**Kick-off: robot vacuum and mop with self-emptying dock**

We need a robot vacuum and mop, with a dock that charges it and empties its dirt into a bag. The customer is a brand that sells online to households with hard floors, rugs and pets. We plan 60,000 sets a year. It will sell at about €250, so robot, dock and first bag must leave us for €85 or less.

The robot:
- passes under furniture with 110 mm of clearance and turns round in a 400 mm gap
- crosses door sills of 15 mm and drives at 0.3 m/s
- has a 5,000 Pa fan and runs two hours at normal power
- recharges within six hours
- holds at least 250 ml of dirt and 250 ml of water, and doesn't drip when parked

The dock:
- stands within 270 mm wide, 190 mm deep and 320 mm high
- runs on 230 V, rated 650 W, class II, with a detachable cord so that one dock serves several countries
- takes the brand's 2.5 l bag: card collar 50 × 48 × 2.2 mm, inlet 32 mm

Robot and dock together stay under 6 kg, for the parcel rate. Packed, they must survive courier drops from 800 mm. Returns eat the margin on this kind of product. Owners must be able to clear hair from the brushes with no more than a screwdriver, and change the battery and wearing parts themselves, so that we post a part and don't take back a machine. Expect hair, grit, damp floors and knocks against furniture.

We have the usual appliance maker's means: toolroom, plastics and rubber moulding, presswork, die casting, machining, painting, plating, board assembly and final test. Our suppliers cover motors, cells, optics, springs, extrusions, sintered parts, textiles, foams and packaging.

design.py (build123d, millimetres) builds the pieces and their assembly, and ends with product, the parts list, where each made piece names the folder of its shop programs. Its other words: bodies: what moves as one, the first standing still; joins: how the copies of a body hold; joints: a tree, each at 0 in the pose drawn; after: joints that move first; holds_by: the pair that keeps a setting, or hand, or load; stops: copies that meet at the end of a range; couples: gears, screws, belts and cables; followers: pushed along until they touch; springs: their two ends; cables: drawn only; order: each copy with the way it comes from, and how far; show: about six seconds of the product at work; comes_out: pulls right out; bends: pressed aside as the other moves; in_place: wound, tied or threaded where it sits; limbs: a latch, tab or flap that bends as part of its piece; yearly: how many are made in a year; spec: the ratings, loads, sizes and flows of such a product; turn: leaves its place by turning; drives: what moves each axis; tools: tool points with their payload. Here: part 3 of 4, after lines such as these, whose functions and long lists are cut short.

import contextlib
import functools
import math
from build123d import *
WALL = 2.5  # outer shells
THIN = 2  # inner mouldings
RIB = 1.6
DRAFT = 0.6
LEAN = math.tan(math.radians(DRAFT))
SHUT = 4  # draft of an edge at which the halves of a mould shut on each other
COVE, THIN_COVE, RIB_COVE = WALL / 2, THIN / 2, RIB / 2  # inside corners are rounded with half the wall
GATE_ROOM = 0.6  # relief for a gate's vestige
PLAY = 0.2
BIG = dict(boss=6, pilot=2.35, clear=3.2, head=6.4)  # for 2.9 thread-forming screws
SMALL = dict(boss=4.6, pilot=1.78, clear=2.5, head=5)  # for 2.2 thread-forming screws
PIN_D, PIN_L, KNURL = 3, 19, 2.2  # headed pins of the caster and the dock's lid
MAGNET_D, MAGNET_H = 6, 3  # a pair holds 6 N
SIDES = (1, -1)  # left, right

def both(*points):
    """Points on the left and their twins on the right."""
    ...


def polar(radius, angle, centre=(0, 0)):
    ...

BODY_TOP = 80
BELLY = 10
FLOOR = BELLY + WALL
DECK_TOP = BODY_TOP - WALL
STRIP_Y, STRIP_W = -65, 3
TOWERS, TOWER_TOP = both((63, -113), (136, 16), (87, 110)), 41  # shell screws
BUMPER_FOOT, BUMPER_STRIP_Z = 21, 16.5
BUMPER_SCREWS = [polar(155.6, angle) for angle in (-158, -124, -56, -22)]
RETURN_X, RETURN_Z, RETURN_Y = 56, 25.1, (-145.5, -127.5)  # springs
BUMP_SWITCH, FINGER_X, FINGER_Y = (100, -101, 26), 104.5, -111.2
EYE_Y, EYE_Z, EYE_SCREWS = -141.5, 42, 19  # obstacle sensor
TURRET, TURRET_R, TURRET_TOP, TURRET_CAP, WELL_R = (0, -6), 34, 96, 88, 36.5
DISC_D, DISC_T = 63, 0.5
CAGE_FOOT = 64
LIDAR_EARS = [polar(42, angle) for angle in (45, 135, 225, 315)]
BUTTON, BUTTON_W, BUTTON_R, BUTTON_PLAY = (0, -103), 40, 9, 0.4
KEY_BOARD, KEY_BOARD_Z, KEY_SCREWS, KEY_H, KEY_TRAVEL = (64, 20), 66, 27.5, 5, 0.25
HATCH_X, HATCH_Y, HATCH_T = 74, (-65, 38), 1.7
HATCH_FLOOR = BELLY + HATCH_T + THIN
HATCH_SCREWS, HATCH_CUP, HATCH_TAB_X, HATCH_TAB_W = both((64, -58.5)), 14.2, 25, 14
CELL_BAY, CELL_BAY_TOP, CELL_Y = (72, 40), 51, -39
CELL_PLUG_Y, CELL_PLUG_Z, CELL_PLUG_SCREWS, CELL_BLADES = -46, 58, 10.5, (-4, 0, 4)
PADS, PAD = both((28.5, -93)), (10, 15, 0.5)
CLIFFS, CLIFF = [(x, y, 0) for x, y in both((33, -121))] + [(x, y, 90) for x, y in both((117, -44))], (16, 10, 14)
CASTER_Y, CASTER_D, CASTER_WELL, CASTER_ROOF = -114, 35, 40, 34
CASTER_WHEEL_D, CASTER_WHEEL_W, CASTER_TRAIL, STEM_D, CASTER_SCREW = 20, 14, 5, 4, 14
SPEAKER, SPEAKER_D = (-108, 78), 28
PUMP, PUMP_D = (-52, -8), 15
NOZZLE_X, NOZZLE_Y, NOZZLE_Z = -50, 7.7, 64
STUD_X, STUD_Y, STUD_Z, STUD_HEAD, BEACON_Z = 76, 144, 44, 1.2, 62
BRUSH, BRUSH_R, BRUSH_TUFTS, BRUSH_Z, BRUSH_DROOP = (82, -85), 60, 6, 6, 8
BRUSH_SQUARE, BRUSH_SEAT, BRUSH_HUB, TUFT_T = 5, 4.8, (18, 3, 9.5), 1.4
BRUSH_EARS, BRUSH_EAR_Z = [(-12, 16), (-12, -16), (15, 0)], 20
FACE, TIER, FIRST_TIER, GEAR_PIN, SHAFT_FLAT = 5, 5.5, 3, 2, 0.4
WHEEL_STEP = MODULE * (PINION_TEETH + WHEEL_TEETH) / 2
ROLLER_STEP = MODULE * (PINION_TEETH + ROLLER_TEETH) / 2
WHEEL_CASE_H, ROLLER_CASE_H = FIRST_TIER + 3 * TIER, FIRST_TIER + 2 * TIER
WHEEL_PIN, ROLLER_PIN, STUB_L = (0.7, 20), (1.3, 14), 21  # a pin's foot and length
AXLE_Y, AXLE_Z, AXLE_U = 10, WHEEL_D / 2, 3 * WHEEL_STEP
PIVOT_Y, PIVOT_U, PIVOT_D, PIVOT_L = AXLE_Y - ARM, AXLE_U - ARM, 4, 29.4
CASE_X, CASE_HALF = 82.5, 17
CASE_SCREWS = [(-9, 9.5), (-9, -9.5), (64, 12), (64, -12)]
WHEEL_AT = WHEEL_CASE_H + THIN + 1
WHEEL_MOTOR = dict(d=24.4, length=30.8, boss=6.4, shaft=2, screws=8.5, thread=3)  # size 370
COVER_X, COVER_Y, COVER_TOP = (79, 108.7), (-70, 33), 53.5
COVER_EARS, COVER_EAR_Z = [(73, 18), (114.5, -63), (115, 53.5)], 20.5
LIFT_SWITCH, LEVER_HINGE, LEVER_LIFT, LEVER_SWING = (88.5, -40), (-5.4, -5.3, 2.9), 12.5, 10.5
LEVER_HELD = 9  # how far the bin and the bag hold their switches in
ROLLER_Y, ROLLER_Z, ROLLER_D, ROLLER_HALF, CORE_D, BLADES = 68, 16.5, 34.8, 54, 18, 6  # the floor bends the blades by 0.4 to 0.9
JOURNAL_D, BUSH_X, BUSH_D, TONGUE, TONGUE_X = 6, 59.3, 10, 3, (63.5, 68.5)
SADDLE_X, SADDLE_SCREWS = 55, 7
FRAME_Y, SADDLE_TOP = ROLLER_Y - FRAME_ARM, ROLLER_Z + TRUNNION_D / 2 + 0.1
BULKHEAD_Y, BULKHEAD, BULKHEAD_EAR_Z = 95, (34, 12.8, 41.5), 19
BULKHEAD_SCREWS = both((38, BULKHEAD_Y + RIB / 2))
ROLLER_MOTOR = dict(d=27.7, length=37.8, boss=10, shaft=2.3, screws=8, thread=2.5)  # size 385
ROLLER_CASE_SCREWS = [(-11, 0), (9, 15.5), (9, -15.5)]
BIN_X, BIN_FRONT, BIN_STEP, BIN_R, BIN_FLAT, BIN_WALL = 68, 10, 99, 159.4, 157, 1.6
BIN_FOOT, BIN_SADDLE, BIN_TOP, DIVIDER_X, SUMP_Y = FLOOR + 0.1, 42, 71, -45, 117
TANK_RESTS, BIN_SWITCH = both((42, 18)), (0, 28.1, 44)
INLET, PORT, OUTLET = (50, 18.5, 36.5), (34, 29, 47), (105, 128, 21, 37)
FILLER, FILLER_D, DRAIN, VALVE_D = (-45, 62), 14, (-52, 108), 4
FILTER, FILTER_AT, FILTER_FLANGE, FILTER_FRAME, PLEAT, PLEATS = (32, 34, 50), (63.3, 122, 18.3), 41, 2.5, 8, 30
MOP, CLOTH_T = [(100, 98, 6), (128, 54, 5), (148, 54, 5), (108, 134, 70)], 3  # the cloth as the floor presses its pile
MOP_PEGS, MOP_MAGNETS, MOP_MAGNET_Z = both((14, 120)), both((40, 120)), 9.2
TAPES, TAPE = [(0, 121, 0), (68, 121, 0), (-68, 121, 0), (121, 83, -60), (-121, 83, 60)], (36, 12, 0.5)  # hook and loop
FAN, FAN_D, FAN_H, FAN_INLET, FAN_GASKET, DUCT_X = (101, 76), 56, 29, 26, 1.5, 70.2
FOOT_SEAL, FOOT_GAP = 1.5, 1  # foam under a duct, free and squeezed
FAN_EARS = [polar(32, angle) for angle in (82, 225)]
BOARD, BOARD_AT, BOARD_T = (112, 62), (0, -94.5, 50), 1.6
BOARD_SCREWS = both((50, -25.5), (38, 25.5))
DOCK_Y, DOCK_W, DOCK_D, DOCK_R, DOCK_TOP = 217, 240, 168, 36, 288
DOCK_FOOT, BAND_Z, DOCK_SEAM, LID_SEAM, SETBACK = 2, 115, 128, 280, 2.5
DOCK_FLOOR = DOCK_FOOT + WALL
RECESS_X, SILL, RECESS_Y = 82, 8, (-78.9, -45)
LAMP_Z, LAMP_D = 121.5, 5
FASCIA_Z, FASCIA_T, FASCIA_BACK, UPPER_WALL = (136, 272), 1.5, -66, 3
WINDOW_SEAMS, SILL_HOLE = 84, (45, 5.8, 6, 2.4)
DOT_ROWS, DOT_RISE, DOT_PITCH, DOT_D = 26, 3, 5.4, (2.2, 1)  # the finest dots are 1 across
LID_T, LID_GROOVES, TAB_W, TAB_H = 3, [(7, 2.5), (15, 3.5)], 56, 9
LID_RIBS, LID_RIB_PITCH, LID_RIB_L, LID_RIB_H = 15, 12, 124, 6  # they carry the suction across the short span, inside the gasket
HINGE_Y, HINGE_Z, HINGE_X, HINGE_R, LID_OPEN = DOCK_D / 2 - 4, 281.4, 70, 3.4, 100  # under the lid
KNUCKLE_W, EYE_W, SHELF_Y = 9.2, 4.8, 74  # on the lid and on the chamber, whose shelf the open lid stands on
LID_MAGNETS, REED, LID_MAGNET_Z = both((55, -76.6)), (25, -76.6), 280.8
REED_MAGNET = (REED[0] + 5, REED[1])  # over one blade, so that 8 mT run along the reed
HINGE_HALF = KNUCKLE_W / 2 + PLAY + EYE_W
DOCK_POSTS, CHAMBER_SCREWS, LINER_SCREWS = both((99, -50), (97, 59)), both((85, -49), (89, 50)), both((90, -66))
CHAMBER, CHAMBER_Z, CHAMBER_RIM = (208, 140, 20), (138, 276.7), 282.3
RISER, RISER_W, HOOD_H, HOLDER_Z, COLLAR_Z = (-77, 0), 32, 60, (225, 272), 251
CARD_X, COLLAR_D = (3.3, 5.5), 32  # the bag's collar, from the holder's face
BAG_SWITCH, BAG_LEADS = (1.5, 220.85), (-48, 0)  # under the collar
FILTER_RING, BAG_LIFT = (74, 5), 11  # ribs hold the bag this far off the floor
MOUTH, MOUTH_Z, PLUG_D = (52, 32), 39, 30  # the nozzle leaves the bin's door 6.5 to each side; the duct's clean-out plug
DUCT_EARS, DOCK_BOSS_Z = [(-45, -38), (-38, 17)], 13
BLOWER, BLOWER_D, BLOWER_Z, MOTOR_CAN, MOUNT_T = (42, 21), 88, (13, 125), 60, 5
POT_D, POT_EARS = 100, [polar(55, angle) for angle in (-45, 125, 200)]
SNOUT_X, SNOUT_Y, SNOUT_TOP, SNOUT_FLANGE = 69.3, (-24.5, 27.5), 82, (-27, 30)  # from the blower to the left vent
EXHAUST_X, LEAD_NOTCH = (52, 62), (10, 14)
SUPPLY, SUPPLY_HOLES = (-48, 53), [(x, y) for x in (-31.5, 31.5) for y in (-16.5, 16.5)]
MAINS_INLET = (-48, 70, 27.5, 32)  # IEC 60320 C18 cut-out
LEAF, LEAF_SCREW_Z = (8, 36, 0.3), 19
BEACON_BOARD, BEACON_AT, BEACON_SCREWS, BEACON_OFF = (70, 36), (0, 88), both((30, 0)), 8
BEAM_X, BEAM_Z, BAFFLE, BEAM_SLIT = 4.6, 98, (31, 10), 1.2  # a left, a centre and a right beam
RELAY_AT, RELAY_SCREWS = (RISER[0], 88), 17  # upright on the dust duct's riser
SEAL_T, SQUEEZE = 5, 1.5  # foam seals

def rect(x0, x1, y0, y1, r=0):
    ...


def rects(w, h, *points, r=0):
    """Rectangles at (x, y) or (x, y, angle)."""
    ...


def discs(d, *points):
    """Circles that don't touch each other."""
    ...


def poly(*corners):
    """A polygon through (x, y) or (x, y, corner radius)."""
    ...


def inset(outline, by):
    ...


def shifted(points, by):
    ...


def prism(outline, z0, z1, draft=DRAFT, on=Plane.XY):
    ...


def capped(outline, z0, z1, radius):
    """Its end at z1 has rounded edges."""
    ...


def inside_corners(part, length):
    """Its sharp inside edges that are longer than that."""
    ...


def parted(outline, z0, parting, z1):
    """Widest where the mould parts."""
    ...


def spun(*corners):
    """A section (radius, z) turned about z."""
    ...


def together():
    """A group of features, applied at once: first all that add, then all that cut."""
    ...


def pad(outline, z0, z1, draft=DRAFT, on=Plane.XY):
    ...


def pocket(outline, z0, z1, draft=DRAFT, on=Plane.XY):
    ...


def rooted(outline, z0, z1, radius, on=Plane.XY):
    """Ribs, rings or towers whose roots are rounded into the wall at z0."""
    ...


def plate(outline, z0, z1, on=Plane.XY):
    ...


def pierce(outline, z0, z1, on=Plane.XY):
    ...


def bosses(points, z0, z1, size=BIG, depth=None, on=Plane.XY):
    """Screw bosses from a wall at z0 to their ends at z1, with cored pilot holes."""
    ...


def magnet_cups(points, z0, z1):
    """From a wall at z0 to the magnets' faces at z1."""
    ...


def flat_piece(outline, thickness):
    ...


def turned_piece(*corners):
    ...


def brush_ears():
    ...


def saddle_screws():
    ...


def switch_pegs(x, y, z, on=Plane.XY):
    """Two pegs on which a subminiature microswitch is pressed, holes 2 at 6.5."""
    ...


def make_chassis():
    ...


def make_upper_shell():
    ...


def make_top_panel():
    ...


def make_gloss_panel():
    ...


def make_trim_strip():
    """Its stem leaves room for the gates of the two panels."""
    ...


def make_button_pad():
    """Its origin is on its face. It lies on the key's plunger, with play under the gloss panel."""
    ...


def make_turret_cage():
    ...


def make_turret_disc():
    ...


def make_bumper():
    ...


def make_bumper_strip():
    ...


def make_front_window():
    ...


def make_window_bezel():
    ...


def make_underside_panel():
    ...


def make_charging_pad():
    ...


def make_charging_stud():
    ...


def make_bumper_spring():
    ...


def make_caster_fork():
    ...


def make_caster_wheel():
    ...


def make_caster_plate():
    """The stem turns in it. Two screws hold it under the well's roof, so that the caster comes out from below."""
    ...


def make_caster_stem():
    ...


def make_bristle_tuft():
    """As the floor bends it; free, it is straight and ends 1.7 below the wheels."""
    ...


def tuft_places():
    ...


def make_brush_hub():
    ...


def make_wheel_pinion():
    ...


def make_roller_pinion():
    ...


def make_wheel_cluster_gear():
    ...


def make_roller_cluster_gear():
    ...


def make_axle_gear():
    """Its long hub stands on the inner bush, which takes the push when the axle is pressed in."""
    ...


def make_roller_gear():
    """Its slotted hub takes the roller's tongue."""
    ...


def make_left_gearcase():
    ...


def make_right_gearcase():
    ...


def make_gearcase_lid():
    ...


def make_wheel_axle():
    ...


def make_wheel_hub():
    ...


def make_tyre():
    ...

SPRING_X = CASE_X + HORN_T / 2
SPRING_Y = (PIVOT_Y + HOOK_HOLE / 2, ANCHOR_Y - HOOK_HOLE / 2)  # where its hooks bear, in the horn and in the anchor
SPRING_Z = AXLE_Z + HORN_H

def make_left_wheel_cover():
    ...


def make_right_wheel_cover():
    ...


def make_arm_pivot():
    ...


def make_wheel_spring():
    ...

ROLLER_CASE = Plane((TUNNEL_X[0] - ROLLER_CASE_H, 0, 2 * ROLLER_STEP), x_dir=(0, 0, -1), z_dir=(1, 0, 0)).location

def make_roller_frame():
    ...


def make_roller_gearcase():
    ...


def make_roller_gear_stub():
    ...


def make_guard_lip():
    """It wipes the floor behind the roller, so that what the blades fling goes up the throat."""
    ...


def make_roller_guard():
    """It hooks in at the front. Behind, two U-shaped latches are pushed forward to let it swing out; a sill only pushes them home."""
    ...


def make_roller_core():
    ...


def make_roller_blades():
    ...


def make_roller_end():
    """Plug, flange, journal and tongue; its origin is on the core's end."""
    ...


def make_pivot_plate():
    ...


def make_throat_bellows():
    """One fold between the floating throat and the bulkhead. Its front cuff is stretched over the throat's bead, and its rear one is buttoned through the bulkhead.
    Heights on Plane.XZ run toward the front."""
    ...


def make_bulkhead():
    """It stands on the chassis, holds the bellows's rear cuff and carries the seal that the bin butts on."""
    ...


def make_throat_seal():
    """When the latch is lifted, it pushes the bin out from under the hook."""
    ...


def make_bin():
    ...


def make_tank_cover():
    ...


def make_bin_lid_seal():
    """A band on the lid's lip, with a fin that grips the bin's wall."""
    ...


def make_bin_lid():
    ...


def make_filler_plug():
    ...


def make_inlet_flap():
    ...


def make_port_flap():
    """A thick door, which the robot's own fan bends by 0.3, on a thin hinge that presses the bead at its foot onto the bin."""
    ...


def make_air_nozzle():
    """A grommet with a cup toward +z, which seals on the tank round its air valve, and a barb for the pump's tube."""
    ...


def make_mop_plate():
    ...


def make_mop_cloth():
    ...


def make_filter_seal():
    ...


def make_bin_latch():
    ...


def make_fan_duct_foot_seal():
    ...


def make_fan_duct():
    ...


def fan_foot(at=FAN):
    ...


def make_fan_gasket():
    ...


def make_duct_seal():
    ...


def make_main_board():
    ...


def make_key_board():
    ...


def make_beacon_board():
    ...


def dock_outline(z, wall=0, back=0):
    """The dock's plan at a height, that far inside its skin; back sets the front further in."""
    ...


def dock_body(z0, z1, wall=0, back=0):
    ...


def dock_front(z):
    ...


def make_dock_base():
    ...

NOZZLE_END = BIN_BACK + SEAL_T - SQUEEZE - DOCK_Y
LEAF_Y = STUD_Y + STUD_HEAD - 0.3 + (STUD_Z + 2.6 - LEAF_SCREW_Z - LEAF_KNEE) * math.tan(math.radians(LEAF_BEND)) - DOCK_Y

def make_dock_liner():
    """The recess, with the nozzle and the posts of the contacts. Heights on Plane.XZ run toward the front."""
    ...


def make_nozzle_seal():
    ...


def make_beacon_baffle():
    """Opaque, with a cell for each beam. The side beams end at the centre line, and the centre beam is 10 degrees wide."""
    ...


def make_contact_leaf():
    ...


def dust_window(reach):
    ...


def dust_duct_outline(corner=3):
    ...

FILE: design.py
def make_dust_duct():
    """A hood on the dock's floor from the nozzle to the riser."""
    outline, top = dust_duct_outline(), CHAMBER_Z[0] + 6
    foot = RISER_W - 0.2 + 2 * (top - HOOD_H) * LEAN
    with BuildPart() as duct:
        add(parted(outline, DOCK_FLOOR + FOOT_GAP, DOCK_BOSS_Z, HOOD_H))
        pad(rects(foot, foot, RISER, r=7), HOOD_H, top)
        bosses(shifted([(0, RELAY_SCREWS), (0, -RELAY_SCREWS)], RELAY_AT), RISER_W / 2, -RELAY_Y, depth=8, on=Plane.XZ)  # for the blower's relay
        plate(rects(8, 18, *((px, py + way * 5) for (px, py), way in zip(DUCT_EARS, SIDES)), r=3), DOCK_BOSS_Z, DOCK_BOSS_Z + WALL)
        add(capped(inset(dust_duct_outline(4), THIN), DOCK_FLOOR, HOOD_H - THIN, THIN_COVE), mode=Mode.SUBTRACT)
        pocket(rects(foot - 2 * THIN, foot - 2 * THIN, RISER, r=5), HOOD_H - THIN, top)
        pierce(discs(BIG["clear"], *DUCT_EARS), DOCK_BOSS_Z, DOCK_BOSS_Z + WALL)
        add(dust_window(1), mode=Mode.SUBTRACT)
    return duct.part


POT_TOP = BLOWER_Z[1] + MOUNT_T - 0.5


def pot_skin():
    snout, flange = (parted(plan, DOCK_FLOOR, DOCK_BOSS_Z, SNOUT_TOP) for plan in (rect(20, SNOUT_X - 1, *SNOUT_Y), rect(SNOUT_X - 3.4, SNOUT_X, *SNOUT_FLANGE)))
    return prism(discs(POT_D), DOCK_BOSS_Z, DOCK_FLOOR) + capped(discs(POT_D), DOCK_BOSS_Z, POT_TOP + WALL, THIN_COVE + THIN) + snout + flange


def pot_outlet():
    """The air's way to the vent, with ribs that hold the exhaust filter, and a notch for the leads."""
    sides = SNOUT_Y[0] + THIN, SNOUT_Y[1] - THIN
    ribs = rects(1.2, 6, *((x, y) for x in (EXHAUST_X[0] - 1.4, EXHAUST_X[1] + 1.4) for y in sides))
    return [prism(rect(20, SNOUT_X + 6, *sides) - ribs, DOCK_FLOOR, SNOUT_TOP - THIN), prism(rects(16, LEAD_NOTCH[0], (-POT_D / 2, 0)), DOCK_FLOOR, LEAD_NOTCH[1])]


def make_blower_housing():
    with BuildPart() as pot:
        add(pot_skin())
        plate(rects(12, 8, *((x * 0.96, y * 0.96, math.degrees(math.atan2(y, x))) for x, y in POT_EARS), r=2), DOCK_BOSS_Z, DOCK_BOSS_Z + WALL)
        add(capped(discs(POT_D - 2 * THIN), DOCK_FLOOR, POT_TOP, THIN_COVE), mode=Mode.SUBTRACT)
        add(pot_outlet(), mode=Mode.SUBTRACT)
        fillet(inside_corners(pot.part, SNOUT_TOP / 2), RIB_COVE)  # at the snout, its flange and the filter's ribs
        pierce(discs(44), POT_TOP, POT_TOP + WALL)
        pierce(discs(BIG["clear"], *POT_EARS), DOCK_BOSS_Z, DOCK_BOSS_Z + WALL)
    return pot.part


def make_exhaust_filter():
    """Open-cell foam, which keeps back the dust of the motor's brushes."""
    return flat_piece(rect(SNOUT_Y[0] + THIN - 0.2, SNOUT_Y[1] - THIN + 0.2, DOCK_FLOOR, SNOUT_TOP - THIN + 0.3, 1), EXHAUST_X[1] - EXHAUST_X[0])


def make_exhaust_seal():
    """Between the snout and the dock's wall, round the vent: no exhaust reaches the mains parts."""
    left, right = SNOUT_FLANGE
    return flat_piece(rect(left, right, DOCK_FLOOR + 0.1, SNOUT_TOP + 1, 1) - rect(left + 3.5, right - 3.5, 0, SNOUT_TOP - 2.5, 2), SEAL_T)


def make_lead_seal():
    w, top = LEAD_NOTCH
    return flat_piece(rect(-w / 2 - 1, w / 2 + 1, DOCK_FLOOR, top + 1, 0.5) - discs(3, *both((2.5, top - 4.5))), SEAL_T)


def make_lower_blower_mount():
    r, seat = MOTOR_CAN / 2, BLOWER_Z[0] - DOCK_FLOOR
    return turned_piece((r - 5, seat - 4), (r, seat - 4), (r + 0.3, 0), (r + MOUNT_T, 0, THIN_COVE), (r + MOUNT_T, seat + 6), (r, seat + 6), (r, seat), (r - 5, seat))


def make_upper_blower_mount():
    r = BLOWER_D / 2
    return turned_piece((22, 0), (r - 0.9, 0), (r - 0.9, -8), (r + 2.6, -8), (r + 2.6, MOUNT_T, 1), (22, MOUNT_T))


def make_blower_seal():
    return flat_piece(discs(76) - discs(56), 9)


def fascia_zone(z0, z1, less=0):
    """The front, as far round the corners as the fascia goes."""
    return prism(rect(-130, 130, -100, FASCIA_BACK + 0.8 - less - (z0 - DOCK_SEAM) * LEAN), z0, z1)


def tab_notch(grow, front=100):
    return prism(rects(TAB_W + 2 * grow, TAB_H + 2 * grow, (0, LID_SEAM), r=TAB_H / 2 + grow - 0.05), DOCK_D / 2 - 1.5, front, 0, Plane.XZ)


def hinge_hole(side, d, end=HINGE_X + HINGE_HALF + 1):
    return prism(discs(d, (HINGE_Y, HINGE_Z)), side * (HINGE_X - HINGE_HALF - 1), side * end, 0, Plane.YZ)


def hinge_eye(x, width, root, back):
    """It grows from a wall at the height root, and reaches that far behind the pin."""
    rise = root - HINGE_Z
    profile = (discs(2 * HINGE_R) & rect(-HINGE_R, back, 0, -rise)) + poly((-HINGE_R, 0), (-HINGE_R - 0.1, rise), (back + 0.06, rise), (back, 0))
    return prism(Pos(HINGE_Y, HINGE_Z) * profile, x - width, x + width, 0, Plane.YZ) & prism(rects(width, 20, (x, HINGE_Y)), root, HINGE_Z - rise)


def shelf_notch():
    """The shell's back wall ends under the chamber's shelf."""
    return prism(rect(-DOCK_W / 2, DOCK_W / 2, SHELF_Y - 0.7, DOCK_D / 2 + 2), LID_SEAM - PLAY, CHAMBER_Z[1] - WALL - PLAY, SHUT)


def make_dock_shell():
    floor = DOCK_SEAM + WALL
    with BuildPart() as shell:
        add(dock_body(DOCK_SEAM, LID_SEAM - PLAY))
        add(fascia_zone(DOCK_SEAM, FASCIA_Z[1] + GATE_ROOM) - dock_body(DOCK_SEAM, LID_SEAM, FASCIA_T), mode=Mode.SUBTRACT)
        add([capped(dock_outline(LID_SEAM, UPPER_WALL), LID_SEAM, floor, COVE), tab_notch(0.4), shelf_notch()], mode=Mode.SUBTRACT)
        bosses(CHAMBER_SCREWS, floor, CHAMBER_Z[0], depth=8.5)
        pierce(discs(POT_D + 0.5, BLOWER) + rects(RISER_W + 4, RISER_W + 4, RISER, r=8) + rect(-50, -20, -40, 60, 8) + discs(BIG["clear"], *DOCK_POSTS), DOCK_SEAM, floor)
    return shell.part


def front_skin(z0, z1):
    return (dock_body(z0, z1) & fascia_zone(z0, z1, 0.3)) - dock_body(DOCK_SEAM, LID_SEAM, FASCIA_T)


def dots():
    """Staggered rows, evenly spaced round the corners, that grow finer upward."""
    flat, r, faces = DOCK_W / 2 - DOCK_R, DOCK_R - 1.3, []
    across = lambda s: s if abs(s) <= flat else math.copysign(flat + r * math.sin((abs(s) - flat) / r), s)
    most = int((flat + r * math.radians(50)) / DOT_PITCH * 2)
    for row in range(DOT_ROWS):
        d = round(DOT_D[0] + (DOT_D[1] - DOT_D[0]) * min(row / (DOT_ROWS - 7), 1), 1)
        dot = poly(*(polar(d / 2, a) for a in range(0, 360, 60 if d > 1.4 else 90))).face()
        faces += [Pos(across(k * DOT_PITCH / 2), FASCIA_Z[0] + 2.5 + row * DOT_RISE) * dot for k in range(-most, most + 1) if (k + row) % 2]
    return Sketch(faces)


def make_dock_fascia():
    with BuildPart() as fascia:
        add(front_skin(*FASCIA_Z))
        pierce(dots(), 60, 90, Plane.XZ)
    return fascia.part


def make_dock_window():
    with BuildPart() as window:
        add(front_skin(DOCK_SEAM + PLAY, FASCIA_Z[0] - GATE_ROOM))
        pierce(rects(2, 20, *both((WINDOW_SEAMS, DOCK_SEAM))), -dock_front(DOCK_SEAM) - 0.5, 90, Plane.XZ)
    return window.part


def chamber_body(wall):
    w, d, r = CHAMBER
    plan = rects(w - 2 * wall, d - 2 * wall, r=r - wall)
    low, deck = CHAMBER_Z
    return capped(plan, CHAMBER_RIM, low + wall, COVE) if wall else capped(plan, deck, low, COVE + WALL) + prism(plan, deck, CHAMBER_RIM)


def make_bag_chamber():
    low, deck = CHAMBER_Z
    floor, top = low + WALL, HOLDER_Z[0] + 8
    with BuildPart() as chamber:
        add(chamber_body(0))
        plate(dock_outline(deck - WALL, UPPER_WALL + PLAY) + (dock_outline(deck - WALL) & rect(-DOCK_W, DOCK_W, SHELF_Y, DOCK_D)), deck - WALL, deck)
        fillet([edge for face in chamber.faces().filter_by(Plane.XY) for wire in face.inner_wires() for edge in wire.edges()], COVE)  # over and under the flange
        eyes = [side * HINGE_X + way * (HINGE_HALF - EYE_W / 2) for side in SIDES for way in SIDES]
        pad(rects(THIN, CHAMBER[1] + 20, *((x, 0) for x in (0, *eyes))), deck - WALL, deck - 25)
        add([hinge_eye(x, EYE_W, deck, 2.65) for x in eyes])
        add([chamber_body(WALL), *(hinge_hole(side, PIN_D + 0.01) for side in SIDES)], mode=Mode.SUBTRACT)
        with together():
            magnet_cups(LID_MAGNETS, deck, LID_MAGNET_Z - PLAY)
            plate(rects(16.8, 6.8, REED) - rects(14.3, 4.3, REED), deck - WALL, deck - WALL - THIN)
            rooted(rects(RISER_W + 4.2, RISER_W + 4.2, RISER, r=8), floor, top, THIN_COVE)
            pocket(rects(RISER_W + PLAY, RISER_W + PLAY, RISER, r=6), low, top)
            # ring for the guard filter over the blower's grid, and ribs that keep the bag off the floor
            pad(discs(FILTER_RING[0], BLOWER), floor, floor + FILTER_RING[1])
            pocket(discs(70.2, BLOWER), floor + FILTER_RING[1], floor)
            pierce(rects(6, 6, *((BLOWER[0] + 8 * i, BLOWER[1] + 8 * k) for i in range(-2, 3) for k in range(-2, 3) if abs(i * k) < 4), r=1), low, floor)
            rooted(rects(RIB, 100, (-40, 0), (-15, 0)) + rects(60, RIB, (40, -30), (40, -50)), floor, floor + BAG_LIFT, RIB_COVE)
            pierce(discs(BIG["clear"], *CHAMBER_SCREWS) + discs(2, BAG_LEADS), low, floor)
    return chamber.part


HOLDER_W = RISER_W + 4.2 - 2 * (HOLDER_Z[0] - CHAMBER_Z[0] - WALL) * LEAN + 0.06 + 2 * THIN


def holder_window(reach):
    return prism(discs(COLLAR_D, (0, COLLAR_Z)), HOLDER_W / 2 - 9, HOLDER_W / 2 + reach, 0, Plane.YZ)


def make_bag_holder():
    """It caps the riser; the bag's collar slides down between its rails."""
    low, top, face, front = *HOLDER_Z, HOLDER_W / 2, HOLDER_W / 2 + CARD_X[1]
    with BuildPart() as holder:
        rails = rect(face - 2.6, front + 2.6, -28, 28) - rect(face, front, -25.4, 25.4) - rect(face, front + 3, -20, 20)
        pad(rects(HOLDER_W, HOLDER_W, r=9.1) + rect(face - 7, face, 2.2 - face, face - 2.2) + rails, low, top)
        plate(rect(face - 1, front + 1.1, -26, 26) - rect(face + BAG_SWITCH[0] - 0.2, front + 2, -8, 8), low, low + THIN)
        pad(rect(face - 1, face + BAG_SWITCH[0] + 0.03, -7, 7), low, BAG_SWITCH[1] - 2.5)  # the bag's switch sits on this tongue
        switch_pegs(0, BAG_SWITCH[1], face + BAG_SWITCH[0], Plane.YZ)
        add(capped(rects(HOLDER_W - 2 * THIN, HOLDER_W - 2 * THIN, r=7.1), low, top - THIN, THIN_COVE), mode=Mode.SUBTRACT)
        add(holder_window(1), mode=Mode.SUBTRACT)
    return holder.part


def make_guard_filter():
    return flat_piece(discs(70), FILTER_RING[1])


def make_filter_cage():
    """Pushed onto the filter's ring. Its fins hold the filter down and the bag off it, so that the air comes in from all sides."""
    d, high = FILTER_RING
    with BuildPart() as cage:
        add(spun((d / 2 - 0.05, 1), (d / 2 + 1.6, 1), (d / 2 + 1.7, high), (d / 2 - 0.1, high)))
        fins = rects(d / 2 - 7.5, RIB, *((*polar(d / 4 + 5.25, a), a) for a in range(0, 360, 30)))
        pad(fins + (discs(20) - discs(20 - 2 * RIB)), high, BAG_LIFT)
    return cage.part


def lid_skin():
    return prism(dock_outline(DOCK_TOP), LID_SEAM + PLAY, DOCK_TOP)


def hinge_notch(side):
    """The lid's skirt is open for the eyes and for the pin's way in."""
    return prism(rect(side * (HINGE_X - HINGE_HALF - 0.9), side * (DOCK_W / 2 + 2), HINGE_Y - 2.9, DOCK_D / 2 + 2), LID_SEAM, DOCK_TOP - LID_T, SHUT)


def make_dock_lid():
    under = DOCK_TOP - LID_T
    with BuildPart() as lid:
        add(lid_skin())
        fillet(lid.edges().group_by(Axis.Z)[-1], 1.2)
        pocket(dock_outline(DOCK_TOP, WALL), LID_SEAM + PLAY, under)
        for at, width in LID_GROOVES:
            pierce(dock_outline(DOCK_TOP, at) - dock_outline(DOCK_TOP, at + width), DOCK_TOP, DOCK_TOP - 1.4)
        pad(rects(RIB, LID_RIB_L, *((LID_RIB_PITCH * (k - (LID_RIBS - 1) / 2), 0) for k in range(LID_RIBS))), under, under - LID_RIB_H)
        pad(discs(4, *both((DOCK_W / 2 - 3.2, -40))), under, LID_SEAM - PLAY)  # it rests on these
        pad(rects(TAB_W + 4, 2.4, (0, 2.4 - DOCK_D / 2)), under, LID_SEAM + PLAY)  # behind the tab
        pad(rects(9, 10, *shifted([*LID_MAGNETS, REED_MAGNET], (0, -1))), under, LID_MAGNET_Z)
        pierce(discs(MAGNET_D + 0.1, *LID_MAGNETS, REED_MAGNET), LID_MAGNET_Z, LID_MAGNET_Z + MAGNET_H)
        for side in SIDES:
            add(hinge_notch(side), mode=Mode.SUBTRACT)
            add(hinge_eye(side * HINGE_X, KNUCKLE_W, under, HINGE_R) - hinge_hole(side, PIN_D + 0.2))
        add(tab_notch(0.1), mode=Mode.SUBTRACT)
    return lid.part


def make_lid_tab():
    with BuildPart() as tab:
        plate(rects(TAB_W, TAB_H, r=TAB_H / 2 - 0.05), 0, 2.6)
        chamfer(tab.edges().group_by(Axis.Z)[-1], 0.5)
        pierce(rects(TAB_W - 4, 1), 2.6, 2)
        pierce(rect(-TAB_W, TAB_W, -TAB_H, 0), 0, 0.4)
    return tab.part


def make_lid_gasket():
    w, d, r = CHAMBER
    return flat_piece(rects(w + 5, d + 5, r=r + 2.5) - rects(w - 10, d - 10, r=r - 5), 4)


# Bought parts
@functools.cache
def make_screw(d, length, tapping=True):
    """Pan head with a cross recess."""
    head, high = {2.2: (4.2, 1.8), 2.5: (5, 2.1), 2.9: (5.5, 2.4), 3: (5.6, 2.4)}[d]
    point = [(0.1 * d, -length), (d / 2, -length + 0.8 * d)] if tapping else [(d / 2 - 0.3, -length), (d / 2, -length + 0.3)]
    with BuildPart() as screw:
        add(spun((0, -length), *point, (d / 2, 0), (head / 2, 0), (head / 2, high / 2), (head / 3.2, high), (0, high)))
        pierce(rects(head / 2, 0.6, (0, 0, 0), (0, 0, 90)), high, high / 3)
    return screw.part


def make_pin(d, length):
    return turned_piece((0, 0), (d / 2 - 0.2, 0), (d / 2, 0.2), (d / 2, length - 0.2), (d / 2 - 0.2, length), (0, length))


def make_bush(bore, d, length):
    return turned_piece((bore / 2, 0), (d / 2 - 0.3, 0), (d / 2, 0.3), (d / 2, length - 0.3), (d / 2 - 0.3, length), (bore / 2, length))


def make_foot():
    return turned_piece((0, 0), (6, 0), (5, -DOCK_FOOT), (0, -DOCK_FOOT))


def make_motor(motor, encoder=False):
    r, end = motor["d"] / 2, -motor["length"]
    with BuildPart() as can:
        add(spun((0, end), (r, end, 1), (r, 0, 1), (motor["boss"] / 2, 0), (motor["boss"] / 2, 1.8), (0, 1.8)))
        if encoder:
            plate(discs(22), end, end - 1.6)
            plate(rects(4, 13, (8.6, 0)), end - 1.6, end - 7)
        else:
            plate(rects(0.5, 2.8, (10, 0), (-10, 0)), end, end - 5)
        pierce(discs(motor["shaft"] + 0.06), 2, end - 2 if encoder else end + 2)
        pierce(discs(motor["thread"], (0, motor["screws"]), (0, -motor["screws"])), 0, -4)
    return can.part


def make_rotor(motor, encoder=False):
    end = -motor["length"]
    with BuildPart() as rotor:
        plate(discs(motor["shaft"]), FIRST_TIER + FACE, end - 3 if encoder else end + 2.1)
        pierce(rect(motor["shaft"] / 2 - SHAFT_FLAT, 2, -2, 2), WALL, FIRST_TIER + FACE)
        if encoder:
            plate(discs(11), end - 2.2, end - 5.5)  # magnet
    return rotor.part


def make_brush_gearmotor():
    with BuildPart() as case:
        plate(discs(21) + discs(26, (-24, 0)) + rect(-24, 0, -10.5, 10.5), FLOOR + 0.5, 25)
        plate(discs(24.4, (-24, 0)), 25, 43)
        plate(rects(7, 38, (-12, 0), r=3) + rect(0, 18.5, -3.5, 3.5, 3) - discs(SMALL["clear"], *BRUSH_EARS), BRUSH_EAR_Z, BRUSH_EAR_Z + THIN)
        pierce(discs(8.1), FLOOR, 23)
    return case.part


def make_brush_output():
    with BuildPart() as shaft:
        plate(discs(8), BRUSH_HUB[2] + 0.1, 22.9)
        plate(rects(BRUSH_SQUARE, BRUSH_SQUARE), BRUSH_SEAT + 1.7, BRUSH_HUB[2] + 0.1)
        pierce(discs(1.75), BRUSH_SEAT, 14)
    return shaft.part


def make_lidar_base():
    with BuildPart() as base:
        plate(discs(62), 54, 73)
        plate(discs(26, (50, 0)) + rect(0, 50, -13, 13), 54, CAGE_FOOT - 0.5)  # belt cover
        plate(discs(24.4, (50, 0)), 41, 54)  # motor
        plate(rects(92, 8, (0, 0, 45), (0, 0, 135), r=3) - discs(BIG["clear"], *LIDAR_EARS), CAGE_FOOT - WALL, CAGE_FOOT)
        pierce(discs(30.1), 73, 64)
    return base.part


def make_lidar_head():
    with BuildPart() as head:
        add(spun((0, 64.1), (15, 64.1), (15, 73.5), (29.5, 73.5), (29, 91.5, 2), (0, 91.5)))
        pierce(discs(6, (-11, 84), (11, 84)), 22, 32, Plane.XZ)  # laser and lens
    return head.part


def make_fan_case():
    with BuildPart() as case:
        plate(discs(FAN_D), 0, 18)
        outlet = Rot(0, 0, math.degrees(math.atan2(FAN[1], FAN[0])))
        plate(outlet * rect(10, FAN_D / 2, -22, 0), 0, 18)
        plate(fan_foot((0, 0)) - discs(BIG["clear"], *FAN_EARS), 0, THIN)
        plate(discs(30), 18, FAN_H - 1.6)
        plate(rects(32, 32, r=4), FAN_H - 1.6, FAN_H)  # its driver
        pierce(discs(FAN_D - 3) + outlet * rect(11.5, FAN_D / 2 - 1.5, -23, 0), 1.5, 16.5)
        pierce(discs(FAN_INLET), 0, 2)
        pierce(discs(3.06), 16, FAN_H - 3)
    return case.part


def impeller(d, eye, z0, z1, vanes):
    plate(discs(d), z1 - math.copysign(1, z1 - z0), z1)
    plate(rects((d - eye) / 2 - 2, 0.8, *((*polar((d + eye) / 4 - 1, 360 * k / vanes), 360 * k / vanes + 35) for k in range(vanes))), z0, z1)


def make_fan_impeller():
    with BuildPart() as wheel:
        impeller(46, FAN_INLET, 3, 15.5, 9)
        plate(discs(3), 10, FAN_H - 3.1)
    return wheel.part


def make_blower_case():
    high, r, can = BLOWER_Z[1] - BLOWER_Z[0], BLOWER_D / 2, MOTOR_CAN / 2
    with BuildPart() as case:
        add(spun((4.03, 2), (4.03, 9), (can - 2, 9), (can - 2, high - 34), (4.03, high - 34), (4.03, high - 27), (r - 1, high - 27), (r - 1, high - 1), (17, high - 1), (17, high),
                 (r, high), (r, high - 36), (can, high - 36), (can, 0), (0, 0), (0, 2)))
        plate(discs(2 * can - 3) - discs(37), 28, 58)  # stator
        pierce(discs(12, *(polar(19, a) for a in range(0, 360, 60))), high - 35, high - 26)
        pierce(rects(12, 10, *((*polar(23, a), a) for a in (0, 90, 180, 270))), 27, 59)
        pierce(rects(22, 10, (0, 21)), -can - 1, can + 1, Plane.YZ)  # the air leaves here
    return case.part


def make_blower_rotor():
    high = BLOWER_Z[1] - BLOWER_Z[0]
    with BuildPart() as rotor:
        add(spun((0, 2.1), (4, 2.1), (4, 12), (11, 12), (11, 24), (16, 26), (16, 60), (4, 64), (4, high - 14), (0, high - 14)))
        impeller(BLOWER_D - 10, 34, high - 4, high - 18, 9)
    return rotor.part


def make_battery():
    """Four 18650 cells and their protection board in a sleeve."""
    with BuildPart() as pack:
        plate(rects(38.6, 38, (0, 19), r=9), -35, 35, Plane.YZ)
        pierce(rects(0.8, 5, *((x, CELL_PLUG_Y - CELL_Y) for x in CELL_BLADES)), 38, 31)  # sprung sockets
    return pack.part


def make_battery_connector():
    """The pack is pushed up onto its three blades."""
    with BuildPart() as connector:
        plate(rects(2 * CELL_PLUG_SCREWS + 6, 7, r=2) - discs(SMALL["clear"], *both((CELL_PLUG_SCREWS, 0))), 0, THIN)
        plate(rects(14, 7), 0, -6.8)
        plate(rects(0.8, 4, *((x, 0) for x in CELL_BLADES)), -6.8, -13)
    return connector.part


def make_magnet():
    r = MAGNET_D / 2
    return turned_piece((0, 0), (r - 0.15, 0), (r, 0.2), (r, MAGNET_H - 0.2), (r - 0.15, MAGNET_H), (0, MAGNET_H))


def make_valve():
    r = VALVE_D / 2 + 0.08
    return turned_piece((0.6, 0.8), (3, 0.8), (3, 0), (r, 0), (r, -BIN_WALL - 0.1), (r + 0.35, -BIN_WALL - 0.1), (1.1, -5), (0.6, -5))


def make_reed_switch():
    return flat_piece(rects(14, 4), 3)


def make_cliff_sensor():
    with BuildPart() as sensor:
        plate(rects(*CLIFF[:2]), 0, CLIFF[2])
        pierce(discs(4, (-3.5, 0), (3.5, 0)), 0, 3)
    return sensor.part


def make_obstacle_sensor():
    with BuildPart() as sensor:
        plate(rects(30, 10, r=1), 0, 12)
        plate(rects(2 * EYE_SCREWS + 6, 6, r=2) - discs(SMALL["clear"], *both((EYE_SCREWS, 0))), 0, THIN)
        pierce(discs(5, (-9, 6), (0, 6), (9, 6)), 5, 3, Plane.XZ)
    return sensor.part


def make_led():
    return turned_piece((0, -1), (2.9, -1), (2.9, 0), (2.5, 0), (2.5, 3.4, 1.5), (0, 3.4))


def make_receiver():
    return turned_piece((0, -6), (2.5, -6), (2.5, 2, 1.5), (0, 2))


def make_switch_case():
    """It lies on z = 0 with its lever toward -y."""
    with BuildPart() as case:
        plate(rect(-6.4, 6.4, -5, 1.5) - discs(2, (-3.25, 0), (3.25, 0)), 0, 5.8)
        plate(rects(0.5, 3.5, (-5.08, 3.25), (0, 3.25), (5.08, 3.25)), 2.3, 3.5)
        pierce(discs(1.3, LEVER_HINGE[:2]), 1.2, 4.6)
    return case.part


def make_switch_lever():
    with BuildPart() as lever:
        plate(discs(1.2) + rects(10.8, 0.3, (*polar(5.4, -LEVER_LIFT), -LEVER_LIFT)), -1.6, 1.6)
    return lever.part


def make_key_body():
    with BuildPart() as body:
        plate(rects(6, 6), 0, 3.5)
        plate(rects(9, 0.7, (0, 2.25), (0, -2.25)), 0, 0.3)
        pierce(discs(3.6), 3.5, 2.5 - KEY_TRAVEL)
    return body.part


def make_key_plunger():
    return turned_piece((0, 2.5), (1.75, 2.5), (1.75, KEY_H), (0, KEY_H))


def make_speaker():
    return turned_piece((0, 1.5), (12, 0.3), (12, 0), (SPEAKER_D / 2, 0), (SPEAKER_D / 2, 1.5), (11, 3.2), (6.75, 3.2), (6.75, 5), (0, 5))


def make_pump():
    return turned_piece((0, 0), (PUMP_D / 2, 0), (PUMP_D / 2, 32, 1), (1.5, 32), (1.5, 37), (0, 37))


def filter_outline(less=0):
    """A U that stands out from the flange toward -x."""
    length, width, _ = FILTER
    centre, r = width / 2 - length, width / 2 - less
    return rect(centre, -FILTER_FRAME, -r, r) + (discs(2 * r, (centre, 0)) & rect(-length, centre, -r, r))


def make_filter():
    """Pleats round a U-shaped core, between two caps: 37 cm2 of face and 220 cm2 of paper. The clean air leaves through the flange, toward +x."""
    (length, width, h), t = FILTER, FILTER_FRAME
    r, centre = width / 2 - 1, width / 2 - length
    leg, arc = -t - centre, math.pi * (r - PLEAT / 2)

    def fold(k, depth):
        along, out = (2 * leg + arc) * k / (2 * PLEATS) - leg, r - depth - PLEAT * (k % 2)
        return (centre - along, out) if along < 0 else (centre + along - arc, -out) if along > arc else polar(out, 90 + 180 * along / arc, (centre, 0))

    with BuildPart() as element:
        plate(rects(FILTER_FLANGE, h, (0, h / 2)) - rects(2 * r - 3, h - 2 * t, (0, h / 2)), -t, 0, Plane.YZ)
        plate(filter_outline(), 0, t)
        plate(filter_outline(), h - t, h)
        plate(poly(*(fold(k, 0) for k in range(2 * PLEATS + 1)), *(fold(k, 1.4) for k in range(2 * PLEATS, -1, -1))), t, h - t)
    return element.part


def make_filter_screen():
    """Nylon mesh round the pleats, which keeps hair and fluff out of them."""
    (length, _, h), t = FILTER, FILTER_FRAME
    rows = [t + 2.5 + 4 * k for k in range(11)]
    with BuildPart() as screen:
        plate(filter_outline() - filter_outline(0.5), t, h - t)
        pierce(rects(7, 3, *((-t - 5 - 8 * i, z) for i in range(3) for z in rows)), -20, 20, Plane.XZ)
        pierce(rects(7, 3, *((y, z) for y in (-4, 4) for z in rows)), -length - 1, 4 - length, Plane.YZ)
    return screen.part


def make_tape():
    return flat_piece(rects(*TAPE[:2]), TAPE[2])

def make_bag():
    """2.5 l, with a card collar. The holder's face is at x = 0."""
    low, top = CHAMBER_Z[0] + WALL + BAG_LIFT, CHAMBER_RIM - 3.5
    with BuildPart() as bag:
        plate(rect(9, 157, -65.5, 65.5, 17), low, top)
        plate(rects(50, 48, (0, HOLDER_Z[0] + THIN + 24)), *CARD_X, Plane.YZ)  # its lower edge presses the switch
        plate(discs(COLLAR_D + 4, (0, COLLAR_Z)), CARD_X[0], 9.5, Plane.YZ)
        pierce(rect(9.6, 156.4, -64.9, 64.9, 16.4), low + 0.6, top - 0.6)
        pierce(discs(COLLAR_D, (0, COLLAR_Z)), 0, 11, Plane.YZ)
    return bag.part


def make_supply():
    with BuildPart() as supply:
        plate(rects(70, 40) - discs(BIG["clear"], *SUPPLY_HOLES), 0, BOARD_T)
        plate(rects(20, 20, (2, 0)) + discs(12, (-17, 5)), BOARD_T, 22)
        plate(discs(8, (20, 6), (20, -6)) + rects(7, 11, (-30, 0), (30, 0)), BOARD_T, 13)
    return supply.part


def make_relay():
    with BuildPart() as relay:
        plate(rects(2 * RELAY_SCREWS + 8, 24, r=2) - discs(BIG["clear"], *both((RELAY_SCREWS, 0))), 0, WALL)
        plate(rects(26, 24), WALL, 14)
    return relay.part


def make_mains_inlet():
    _, _, w, h = MAINS_INLET
    with BuildPart() as inlet:
        plate(rects(31, 36, r=2), 0, 3)
        plate(rects(w - PLAY, h - PLAY, r=1), 0, -24)
        pierce(rects(4, 9, *both((w / 2, -9.5))), 0, -14)
        for side in SIDES:  # catches behind the dock's wall
            plate(poly(*((side * (w / 2 + x), z) for x, z in ((-1.1, -14), (-0.1, -14), (-0.1, -8), (0.5, -3.2), (0.5, -WALL - 0.1), (-1.1, -WALL - 0.1)))), 6, 13, Plane.XZ)
        plate(rects(0.8, 6.3, (-7, 3), (7, 3)), -24, -32)
        pierce(poly((-12, -3), (12, -3), (12, 8), (7, 13), (-7, 13), (-12, 8)) - rects(2, 4, (-7, 3), (7, 3)), 3, -14)
        pierce(rects(22, 8, (0, -10.2)) - rects(21, 7, (0, -10.2)), 3, 2)  # fuse drawer
    return inlet.part


# Places
UP, DOWN, LEFT, RIGHT, FRONT, BACK = (0, 0, 1), (0, 0, -1), (1, 0, 0), (-1, 0, 0), (0, -1, 0), (0, 1, 0)
HERE, DOCK, OVER = Location(), Pos(0, DOCK_Y, 0), Rot(180, 0, 0)
CASES = [Plane((side * CASE_X, AXLE_Y - AXLE_U, AXLE_Z), x_dir=BACK, z_dir=(side, 0, 0)).location for side in SIDES]
FRAME = Pos(0, ROLLER_Y, ROLLER_Z)
GEARBOX = FRAME * ROLLER_CASE
CASTER = Pos(0, CASTER_Y, 0)
BRUSHES = [Pos(side * BRUSH[0], BRUSH[1], 0) * Rot(0, 0, 90 - 90 * side) for side in SIDES]
FAN_Z = TOWER_TOP + FAN_GASKET - 0.25  # the gasket is squeezed


def facing(at, way, across=None):
    """A place whose z points that way."""
    return Plane(at, x_dir=across or (UP if way[0] else LEFT), z_dir=way).location


def from_above(points, z, place=HERE):
    return [place * Pos(x, y, z) for x, y in points]


def from_below(points, z, place=HERE):
    return [place * Pos(x, y, z) * OVER for x, y in points]


def on_side(x, y, z, flipped):
    """A switch, lying on one side or the other."""
    return Pos(x, y, z + 5.8) * Rot(0, 180, 0) if flipped else Pos(x, y, z)


SWITCHES = [on_side(side * LIFT_SWITCH[0], LIFT_SWITCH[1], COVER_TOP, side > 0) for side in SIDES] + [on_side(side * BUMP_SWITCH[0], *BUMP_SWITCH[1:], side < 0) for side in SIDES]
SWITCHES += [Pos(BIN_SWITCH) * Rot(0, 0, 180), DOCK * facing((RISER[0] + HOLDER_W / 2 + BAG_SWITCH[0], RISER[1], BAG_SWITCH[1]), LEFT, FRONT)]
LEVERS = [place * Pos(LEVER_HINGE) * Rot(0, 0, LEVER_HELD if k >= 4 else 0) for k, place in enumerate(SWITCHES)]
BEACON_Y = RECESS_Y[1] + THIN + BEACON_OFF + BOARD_T
RELAY_Y = RISER[1] - RISER_W / 2 - 8
SCREWS = {
    "Screw 2.9x13": {
        "shell": from_below(TOWERS[:2] + TOWERS[3:], TOWER_TOP - THIN) + from_below(TOWERS[2:3], TOWER_TOP - 2 * THIN),
        "lidar": from_below(shifted(LIDAR_EARS, TURRET), CAGE_FOOT - WALL),
        "fan": from_above(shifted(FAN_EARS, FAN), FAN_Z + THIN),
        "dock shell": from_above(DOCK_POSTS, DOCK_SEAM + WALL, DOCK)},
    "Screw 2.9x9.5": {
        "wheel covers": from_above(both(*COVER_EARS), COVER_EAR_Z + WALL),
        "panel": from_below(HATCH_SCREWS, HATCH_CUP - HATCH_T),
        "caster": from_below(both((CASTER_SCREW, CASTER_Y)), CASTER_ROOF),
        "main board": from_above(shifted(BOARD_SCREWS, BOARD_AT), BOARD_AT[2] + BOARD_T),
        "supply": from_above(shifted(SUPPLY_HOLES, SUPPLY), DOCK_BOSS_Z + BOARD_T, DOCK),
        "blower": from_above(shifted(POT_EARS, BLOWER), DOCK_BOSS_Z + WALL, DOCK),
        "duct": from_above(DUCT_EARS, DOCK_BOSS_Z + WALL, DOCK),
        "liner": from_above(LINER_SCREWS, DOCK_BOSS_Z + WALL, DOCK),
        "chamber": from_above(CHAMBER_SCREWS, CHAMBER_Z[0] + WALL, DOCK),
        "leaves": [DOCK * facing((side * STUD_X, LEAF_Y, LEAF_SCREW_Z), FRONT) for side in SIDES],
        "beacon": [DOCK * facing((x, BEACON_Y, z), BACK) for x, z in shifted(BEACON_SCREWS, BEACON_AT)],
        "relay": [DOCK * facing((x, RELAY_Y - WALL, z), FRONT) for x, z in shifted([(0, RELAY_SCREWS), (0, -RELAY_SCREWS)], RELAY_AT)]},
    "Screw 2.2x9.5": {
        "left lid": from_above(CASE_SCREWS, WHEEL_CASE_H + THIN, CASES[0]),
        "right lid": from_above(CASE_SCREWS, WHEEL_CASE_H + THIN, CASES[1]),
        "roller case": [GEARBOX * Pos(u, v, ROLLER_CASE_H + 2.53 + u * 0.012) for u, v in ROLLER_CASE_SCREWS],
        "bumper": from_below(BUMPER_SCREWS, BUMPER_STRIP_Z + 2)},
    "Screw 2.2x6.5": {
        "brush drives": from_above(brush_ears(), BRUSH_EAR_Z + THIN),
        "battery": from_above(both((CELL_PLUG_SCREWS, CELL_PLUG_Y)), CELL_PLUG_Z + THIN),
        "eye": from_above(both((EYE_SCREWS, EYE_Y)), EYE_Z + THIN),
        "saddles": from_above(saddle_screws(), SADDLE_TOP + 1),
        "key board": from_below(both((KEY_SCREWS, BUTTON[1])), KEY_BOARD_Z),
        "bulkhead": from_above(BULKHEAD_SCREWS, BULKHEAD_EAR_Z + THIN),
        "left brush": from_below([(0, 0)], BRUSH_SEAT, BRUSHES[0]),
        "right brush": from_below([(0, 0)], BRUSH_SEAT, BRUSHES[1])},
    "Screw M3x6": {f"{name} motor": from_above([(0, way * WHEEL_MOTOR["screws"]) for way in SIDES], WALL, case) for name, case in zip(("left", "right"), CASES)},
    "Screw M2.5x5": {"roller motor": from_above([(0, way * ROLLER_MOTOR["screws"]) for way in SIDES], WALL, GEARBOX)},
}


def copies(places, piece):
    return [place * piece for place in places]


def screw_copies(name, d, length, tapping=True):
    return copies([place for places in SCREWS[name].values() for place in places], make_screw(d, length, tapping))


def in_cases(u, z):
    return [case * Pos(u, 0, z) for case in CASES]


if __name__ == "__main__":
    cosine, sine = math.cos(math.radians(DRAFT)), math.sin(math.radians(DRAFT))
    magnets = [*from_above(MOP_MAGNETS, MOP_MAGNET_Z), *from_below(MOP_MAGNETS, MOP_MAGNET_Z), *from_below(LID_MAGNETS, LID_MAGNET_Z - PLAY, DOCK), *from_above([*LID_MAGNETS, REED_MAGNET], LID_MAGNET_Z, DOCK)]
    filter_place = Pos(FILTER_AT) * Rot(0, DRAFT, 0)
    collar_x = RISER[0] + HOLDER_W / 2 - (COLLAR_Z - HOLDER_Z[0]) * LEAN
    hinge_pins = [DOCK * facing((side * (HINGE_X + HINGE_HALF), HINGE_Y, HINGE_Z), (side, 0, 0)) for side in SIDES]
    assembly = Compound(children=[
        HERE * make_chassis(),  # Chassis-1
        HERE * make_upper_shell(),  # Upper shell-1
        HERE * make_top_panel(),  # Top panel-1
        HERE * make_gloss_panel(),  # Gloss panel-1
        Pos(0, STRIP_Y, DECK_TOP) * make_trim_strip(),  # Trim strip-1
        Pos(*BUTTON, BODY_TOP) * make_button_pad(),  # Button pad-1
        Pos(*TURRET) * make_turret_cage(),  # Turret cage-1
        Pos(*TURRET, TURRET_TOP - DISC_T) * make_turret_disc(),  # Turret disc-1
        HERE * make_bumper(),  # Bumper-1
        HERE * make_bumper_strip(),  # Bumper strip-1
        HERE * make_front_window(),  # Front window-1
        HERE * make_window_bezel(),  # Window bezel-1
        *copies([facing((side * RETURN_X, RETURN_Y[0], RETURN_Z), BACK) for side in SIDES], make_bumper_spring()),  # Bumper spring
        HERE * make_underside_panel(),  # Underside panel-1
        *copies(from_above(PADS, BELLY), make_charging_pad()),  # Charging pad
        *copies([facing((side * STUD_X, STUD_Y, STUD_Z), BACK) for side in SIDES], make_charging_stud()),  # Charging stud
        CASTER * make_caster_fork(),  # Caster fork-1
        CASTER * make_caster_plate(),  # Caster plate-1
        CASTER * facing((0, CASTER_TRAIL, CASTER_WHEEL_D / 2), LEFT) * make_caster_wheel(),  # Caster wheel-1
        CASTER * Pos(0, 0, CASTER_ROOF + 8.15) * make_caster_stem(),  # Caster stem-1
        *copies(BRUSHES, make_brush_gearmotor()),  # Brush gearmotor
        *copies(BRUSHES, make_brush_output()),  # Brush output
        *copies(BRUSHES, make_brush_hub()),  # Brush hub
        *copies([brush * tuft for brush in BRUSHES for tuft in tuft_places()], make_bristle_tuft()),  # Bristle tuft
        HERE * make_left_wheel_cover(),  # Left wheel cover-1
        HERE * make_right_wheel_cover(),  # Right wheel cover-1
        CASES[0] * make_left_gearcase(),  # Left gearcase-1
        CASES[1] * make_right_gearcase(),  # Right gearcase-1
        *copies(CASES, make_gearcase_lid()),  # Gearcase lid
        *copies(CASES, make_motor(WHEEL_MOTOR, True)),  # Wheel motor
        *copies(CASES, make_rotor(WHEEL_MOTOR, True)),  # Wheel rotor
        *copies(in_cases(0, FIRST_TIER - 0.1), make_wheel_pinion()),  # Wheel pinion
        *copies(in_cases(WHEEL_STEP, FIRST_TIER) + in_cases(2 * WHEEL_STEP, FIRST_TIER + TIER), make_wheel_cluster_gear()),  # Wheel cluster gear
        *copies(in_cases(WHEEL_STEP, WHEEL_PIN[0]) + in_cases(2 * WHEEL_STEP, WHEEL_PIN[0]), make_pin(GEAR_PIN, WHEEL_PIN[1])),  # Gear pin
        *copies(in_cases(AXLE_U, FIRST_TIER + 2 * TIER), make_axle_gear()),  # Axle gear
        *copies(in_cases(AXLE_U, WALL), make_bush(4, 8, 4)),  # Inner axle bush
        *copies(in_cases(AXLE_U, WHEEL_CASE_H), make_bush(5, 9, 5)),  # Outer axle bush
        *copies(in_cases(AXLE_U, 0), make_wheel_axle()),  # Wheel axle
        *copies(in_cases(AXLE_U, WHEEL_AT), make_wheel_hub()),  # Wheel hub
        *copies(in_cases(AXLE_U, WHEEL_AT), make_tyre()),  # Tyre
        *copies(in_cases(PIVOT_U, COVER_X[1] - (AXLE_Z - 2 - COVER_EAR_Z) * LEAN - CASE_X), make_arm_pivot()),  # Arm pivot
        *copies([facing((side * SPRING_X, SPRING_Y[0], SPRING_Z), BACK) for side in SIDES], make_wheel_spring()),  # Wheel spring
        *copies(SWITCHES, make_switch_case()),  # Switch
        *copies(LEVERS, make_switch_lever()),  # Switch lever
        FRAME * make_roller_frame(),  # Roller frame-1
        GEARBOX * make_roller_gearcase(),  # Roller gearcase-1
        GEARBOX * make_motor(ROLLER_MOTOR),  # Roller motor-1
        GEARBOX * make_rotor(ROLLER_MOTOR),  # Roller rotor-1
        GEARBOX * Pos(0, 0, FIRST_TIER - 0.1) * make_roller_pinion(),  # Roller pinion-1
        GEARBOX * Pos(ROLLER_STEP, 0, FIRST_TIER) * make_roller_cluster_gear(),  # Roller cluster gear-1
        GEARBOX * Pos(2 * ROLLER_STEP, 0, FIRST_TIER + TIER) * make_roller_gear(),  # Roller gear-1
        GEARBOX * Pos(ROLLER_STEP, 0, ROLLER_PIN[0]) * make_pin(GEAR_PIN, ROLLER_PIN[1]),  # Roller gear pin-1
        GEARBOX * Pos(2 * ROLLER_STEP, 0, 0) * OVER * make_roller_gear_stub(),  # Roller gear stub-1
        FRAME * facing((0, 0, 0), LEFT, BACK) * make_roller_core(),  # Roller core-1
        FRAME * facing((0, 0, 0), LEFT, BACK) * make_roller_blades(),  # Roller blades-1
        *copies([FRAME * facing((side * ROLLER_HALF, 0, 0), (side, 0, 0)) for side in SIDES], make_roller_end()),  # Roller end
        *copies([FRAME * facing((side * (BUSH_X - 3), 0, 0), (side, 0, 0)) for side in SIDES], make_bush(JOURNAL_D, BUSH_D, 6)),  # Roller bush
        FRAME * make_roller_guard(),  # Roller guard-1
        FRAME * make_guard_lip(),  # Guard lip-1
        *copies(from_above(both((SADDLE_X, FRAME_Y)), SADDLE_TOP), make_pivot_plate()),  # Pivot plate
        HERE * make_throat_bellows(),  # Throat bellows-1
        HERE * make_bulkhead(),  # Bulkhead-1
        facing((0, BULKHEAD_Y + RIB, 0), BACK, RIGHT) * make_throat_seal(),  # Throat seal-1
        HERE * make_bin(),  # Bin-1
        HERE * make_tank_cover(),  # Tank cover-1
        HERE * make_bin_lid(),  # Bin lid-1
        Pos(*FILLER, BIN_TOP + THIN) * make_filler_plug(),  # Filler plug-1
        HERE * make_bin_lid_seal(),  # Bin lid seal-1
        HERE * make_inlet_flap(),  # Inlet flap-1
        HERE * make_port_flap(),  # Port flap-1
        *copies([Pos(*DRAIN, BIN_FOOT + BIN_WALL), facing((NOZZLE_X, BIN_FRONT + (BIN_TOP - NOZZLE_Z) * LEAN, NOZZLE_Z), FRONT)], make_valve()),  # Tank valve
        filter_place * facing((0, 0, FILTER[2] / 2), LEFT, BACK) * make_filter_seal(),  # Filter seal-1
        filter_place * make_filter(),  # Filter-1
        filter_place * make_filter_screen(),  # Filter screen-1
        HERE * make_mop_plate(),  # Mop plate-1
        HERE * make_mop_cloth(),  # Mop cloth-1
        *copies([Pos(x, y, CLOTH_T + TAPE[2]) * Rot(0, 0, angle) for x, y, angle in TAPES], make_tape()),  # Hook tape
        *copies([Pos(x, y, CLOTH_T) * Rot(0, 0, angle) for x, y, angle in TAPES], make_tape()),  # Loop tape
        HERE * make_bin_latch(),  # Bin latch-1
        Pos(*PUMP, HATCH_FLOOR) * make_pump(),  # Pump-1
        facing((NOZZLE_X, NOZZLE_Y, NOZZLE_Z), BACK) * make_air_nozzle(),  # Air nozzle-1
        HERE * make_fan_duct(),  # Fan duct-1
        Pos(0, 0, FLOOR) * make_fan_duct_foot_seal(),  # Fan duct foot seal-1
        facing((DUCT_X + 0.15, sum(OUTLET[:2]) / 2, sum(OUTLET[2:]) / 2), RIGHT, BACK) * make_duct_seal(),  # Duct seal-1
        Pos(*FAN, TOWER_TOP) * make_fan_gasket(),  # Fan gasket-1
        Pos(*FAN, FAN_Z) * make_fan_case(),  # Fan-1
        Pos(*FAN, FAN_Z) * make_fan_impeller(),  # Fan impeller-1
        Pos(*TURRET) * make_lidar_base(),  # Lidar-1
        Pos(*TURRET) * make_lidar_head(),  # Lidar head-1
        Pos(BOARD_AT) * make_main_board(),  # Main board-1
        Pos(*BUTTON, KEY_BOARD_Z) * make_key_board(),  # Key board-1
        Pos(*BUTTON, KEY_BOARD_Z + BOARD_T) * make_key_body(),  # Key switch-1
        Pos(*BUTTON, KEY_BOARD_Z + BOARD_T) * make_key_plunger(),  # Key plunger-1
        Pos(0, CELL_Y, BELLY + HATCH_T + 1) * make_battery(),  # Battery-1
        Pos(0, CELL_PLUG_Y, CELL_PLUG_Z) * make_battery_connector(),  # Battery connector-1
        *copies([Pos(x, y, FLOOR) * Rot(0, 0, angle) for x, y, angle in CLIFFS], make_cliff_sensor()),  # Cliff sensor
        Pos(0, EYE_Y, EYE_Z) * make_obstacle_sensor(),  # Obstacle sensor-1
        *copies([facing((side * STUD_X, 138.8, BEACON_Z), BACK) for side in SIDES], make_receiver()),  # Beacon receiver
        Pos(*SPEAKER, FLOOR) * make_speaker(),  # Loudspeaker-1
        DOCK * make_dock_base(),  # Dock base-1
        *copies(from_above(both((78, -52), (76, 60)), DOCK_FOOT, DOCK), make_foot()),  # Dock foot
        DOCK * make_dock_liner(),  # Dock liner-1
        DOCK * facing((0, NOZZLE_END, MOUTH_Z), FRONT) * make_nozzle_seal(),  # Nozzle seal-1
        *copies([DOCK * facing((side * STUD_X, LEAF_Y + LEAF[2], LEAF_SCREW_Z), FRONT) for side in SIDES], make_contact_leaf()),  # Contact leaf
        DOCK * facing((BEACON_AT[0], BEACON_Y, BEACON_AT[1]), FRONT) * make_beacon_board(),  # Beacon board-1
        DOCK * facing((0, RECESS_Y[1] + THIN, BEAM_Z), BACK) * make_beacon_baffle(),  # Beacon baffle-1
        DOCK * facing((RELAY_AT[0], RELAY_Y, RELAY_AT[1]), FRONT, UP) * make_relay(),  # Blower relay-1
        DOCK * facing((0, dock_front(LAMP_Z) + WALL, LAMP_Z), (0, -cosine, -sine)) * make_led(),  # Dock lamp-1
        DOCK * Pos(*SUPPLY, DOCK_BOSS_Z) * make_supply(),  # Power supply-1
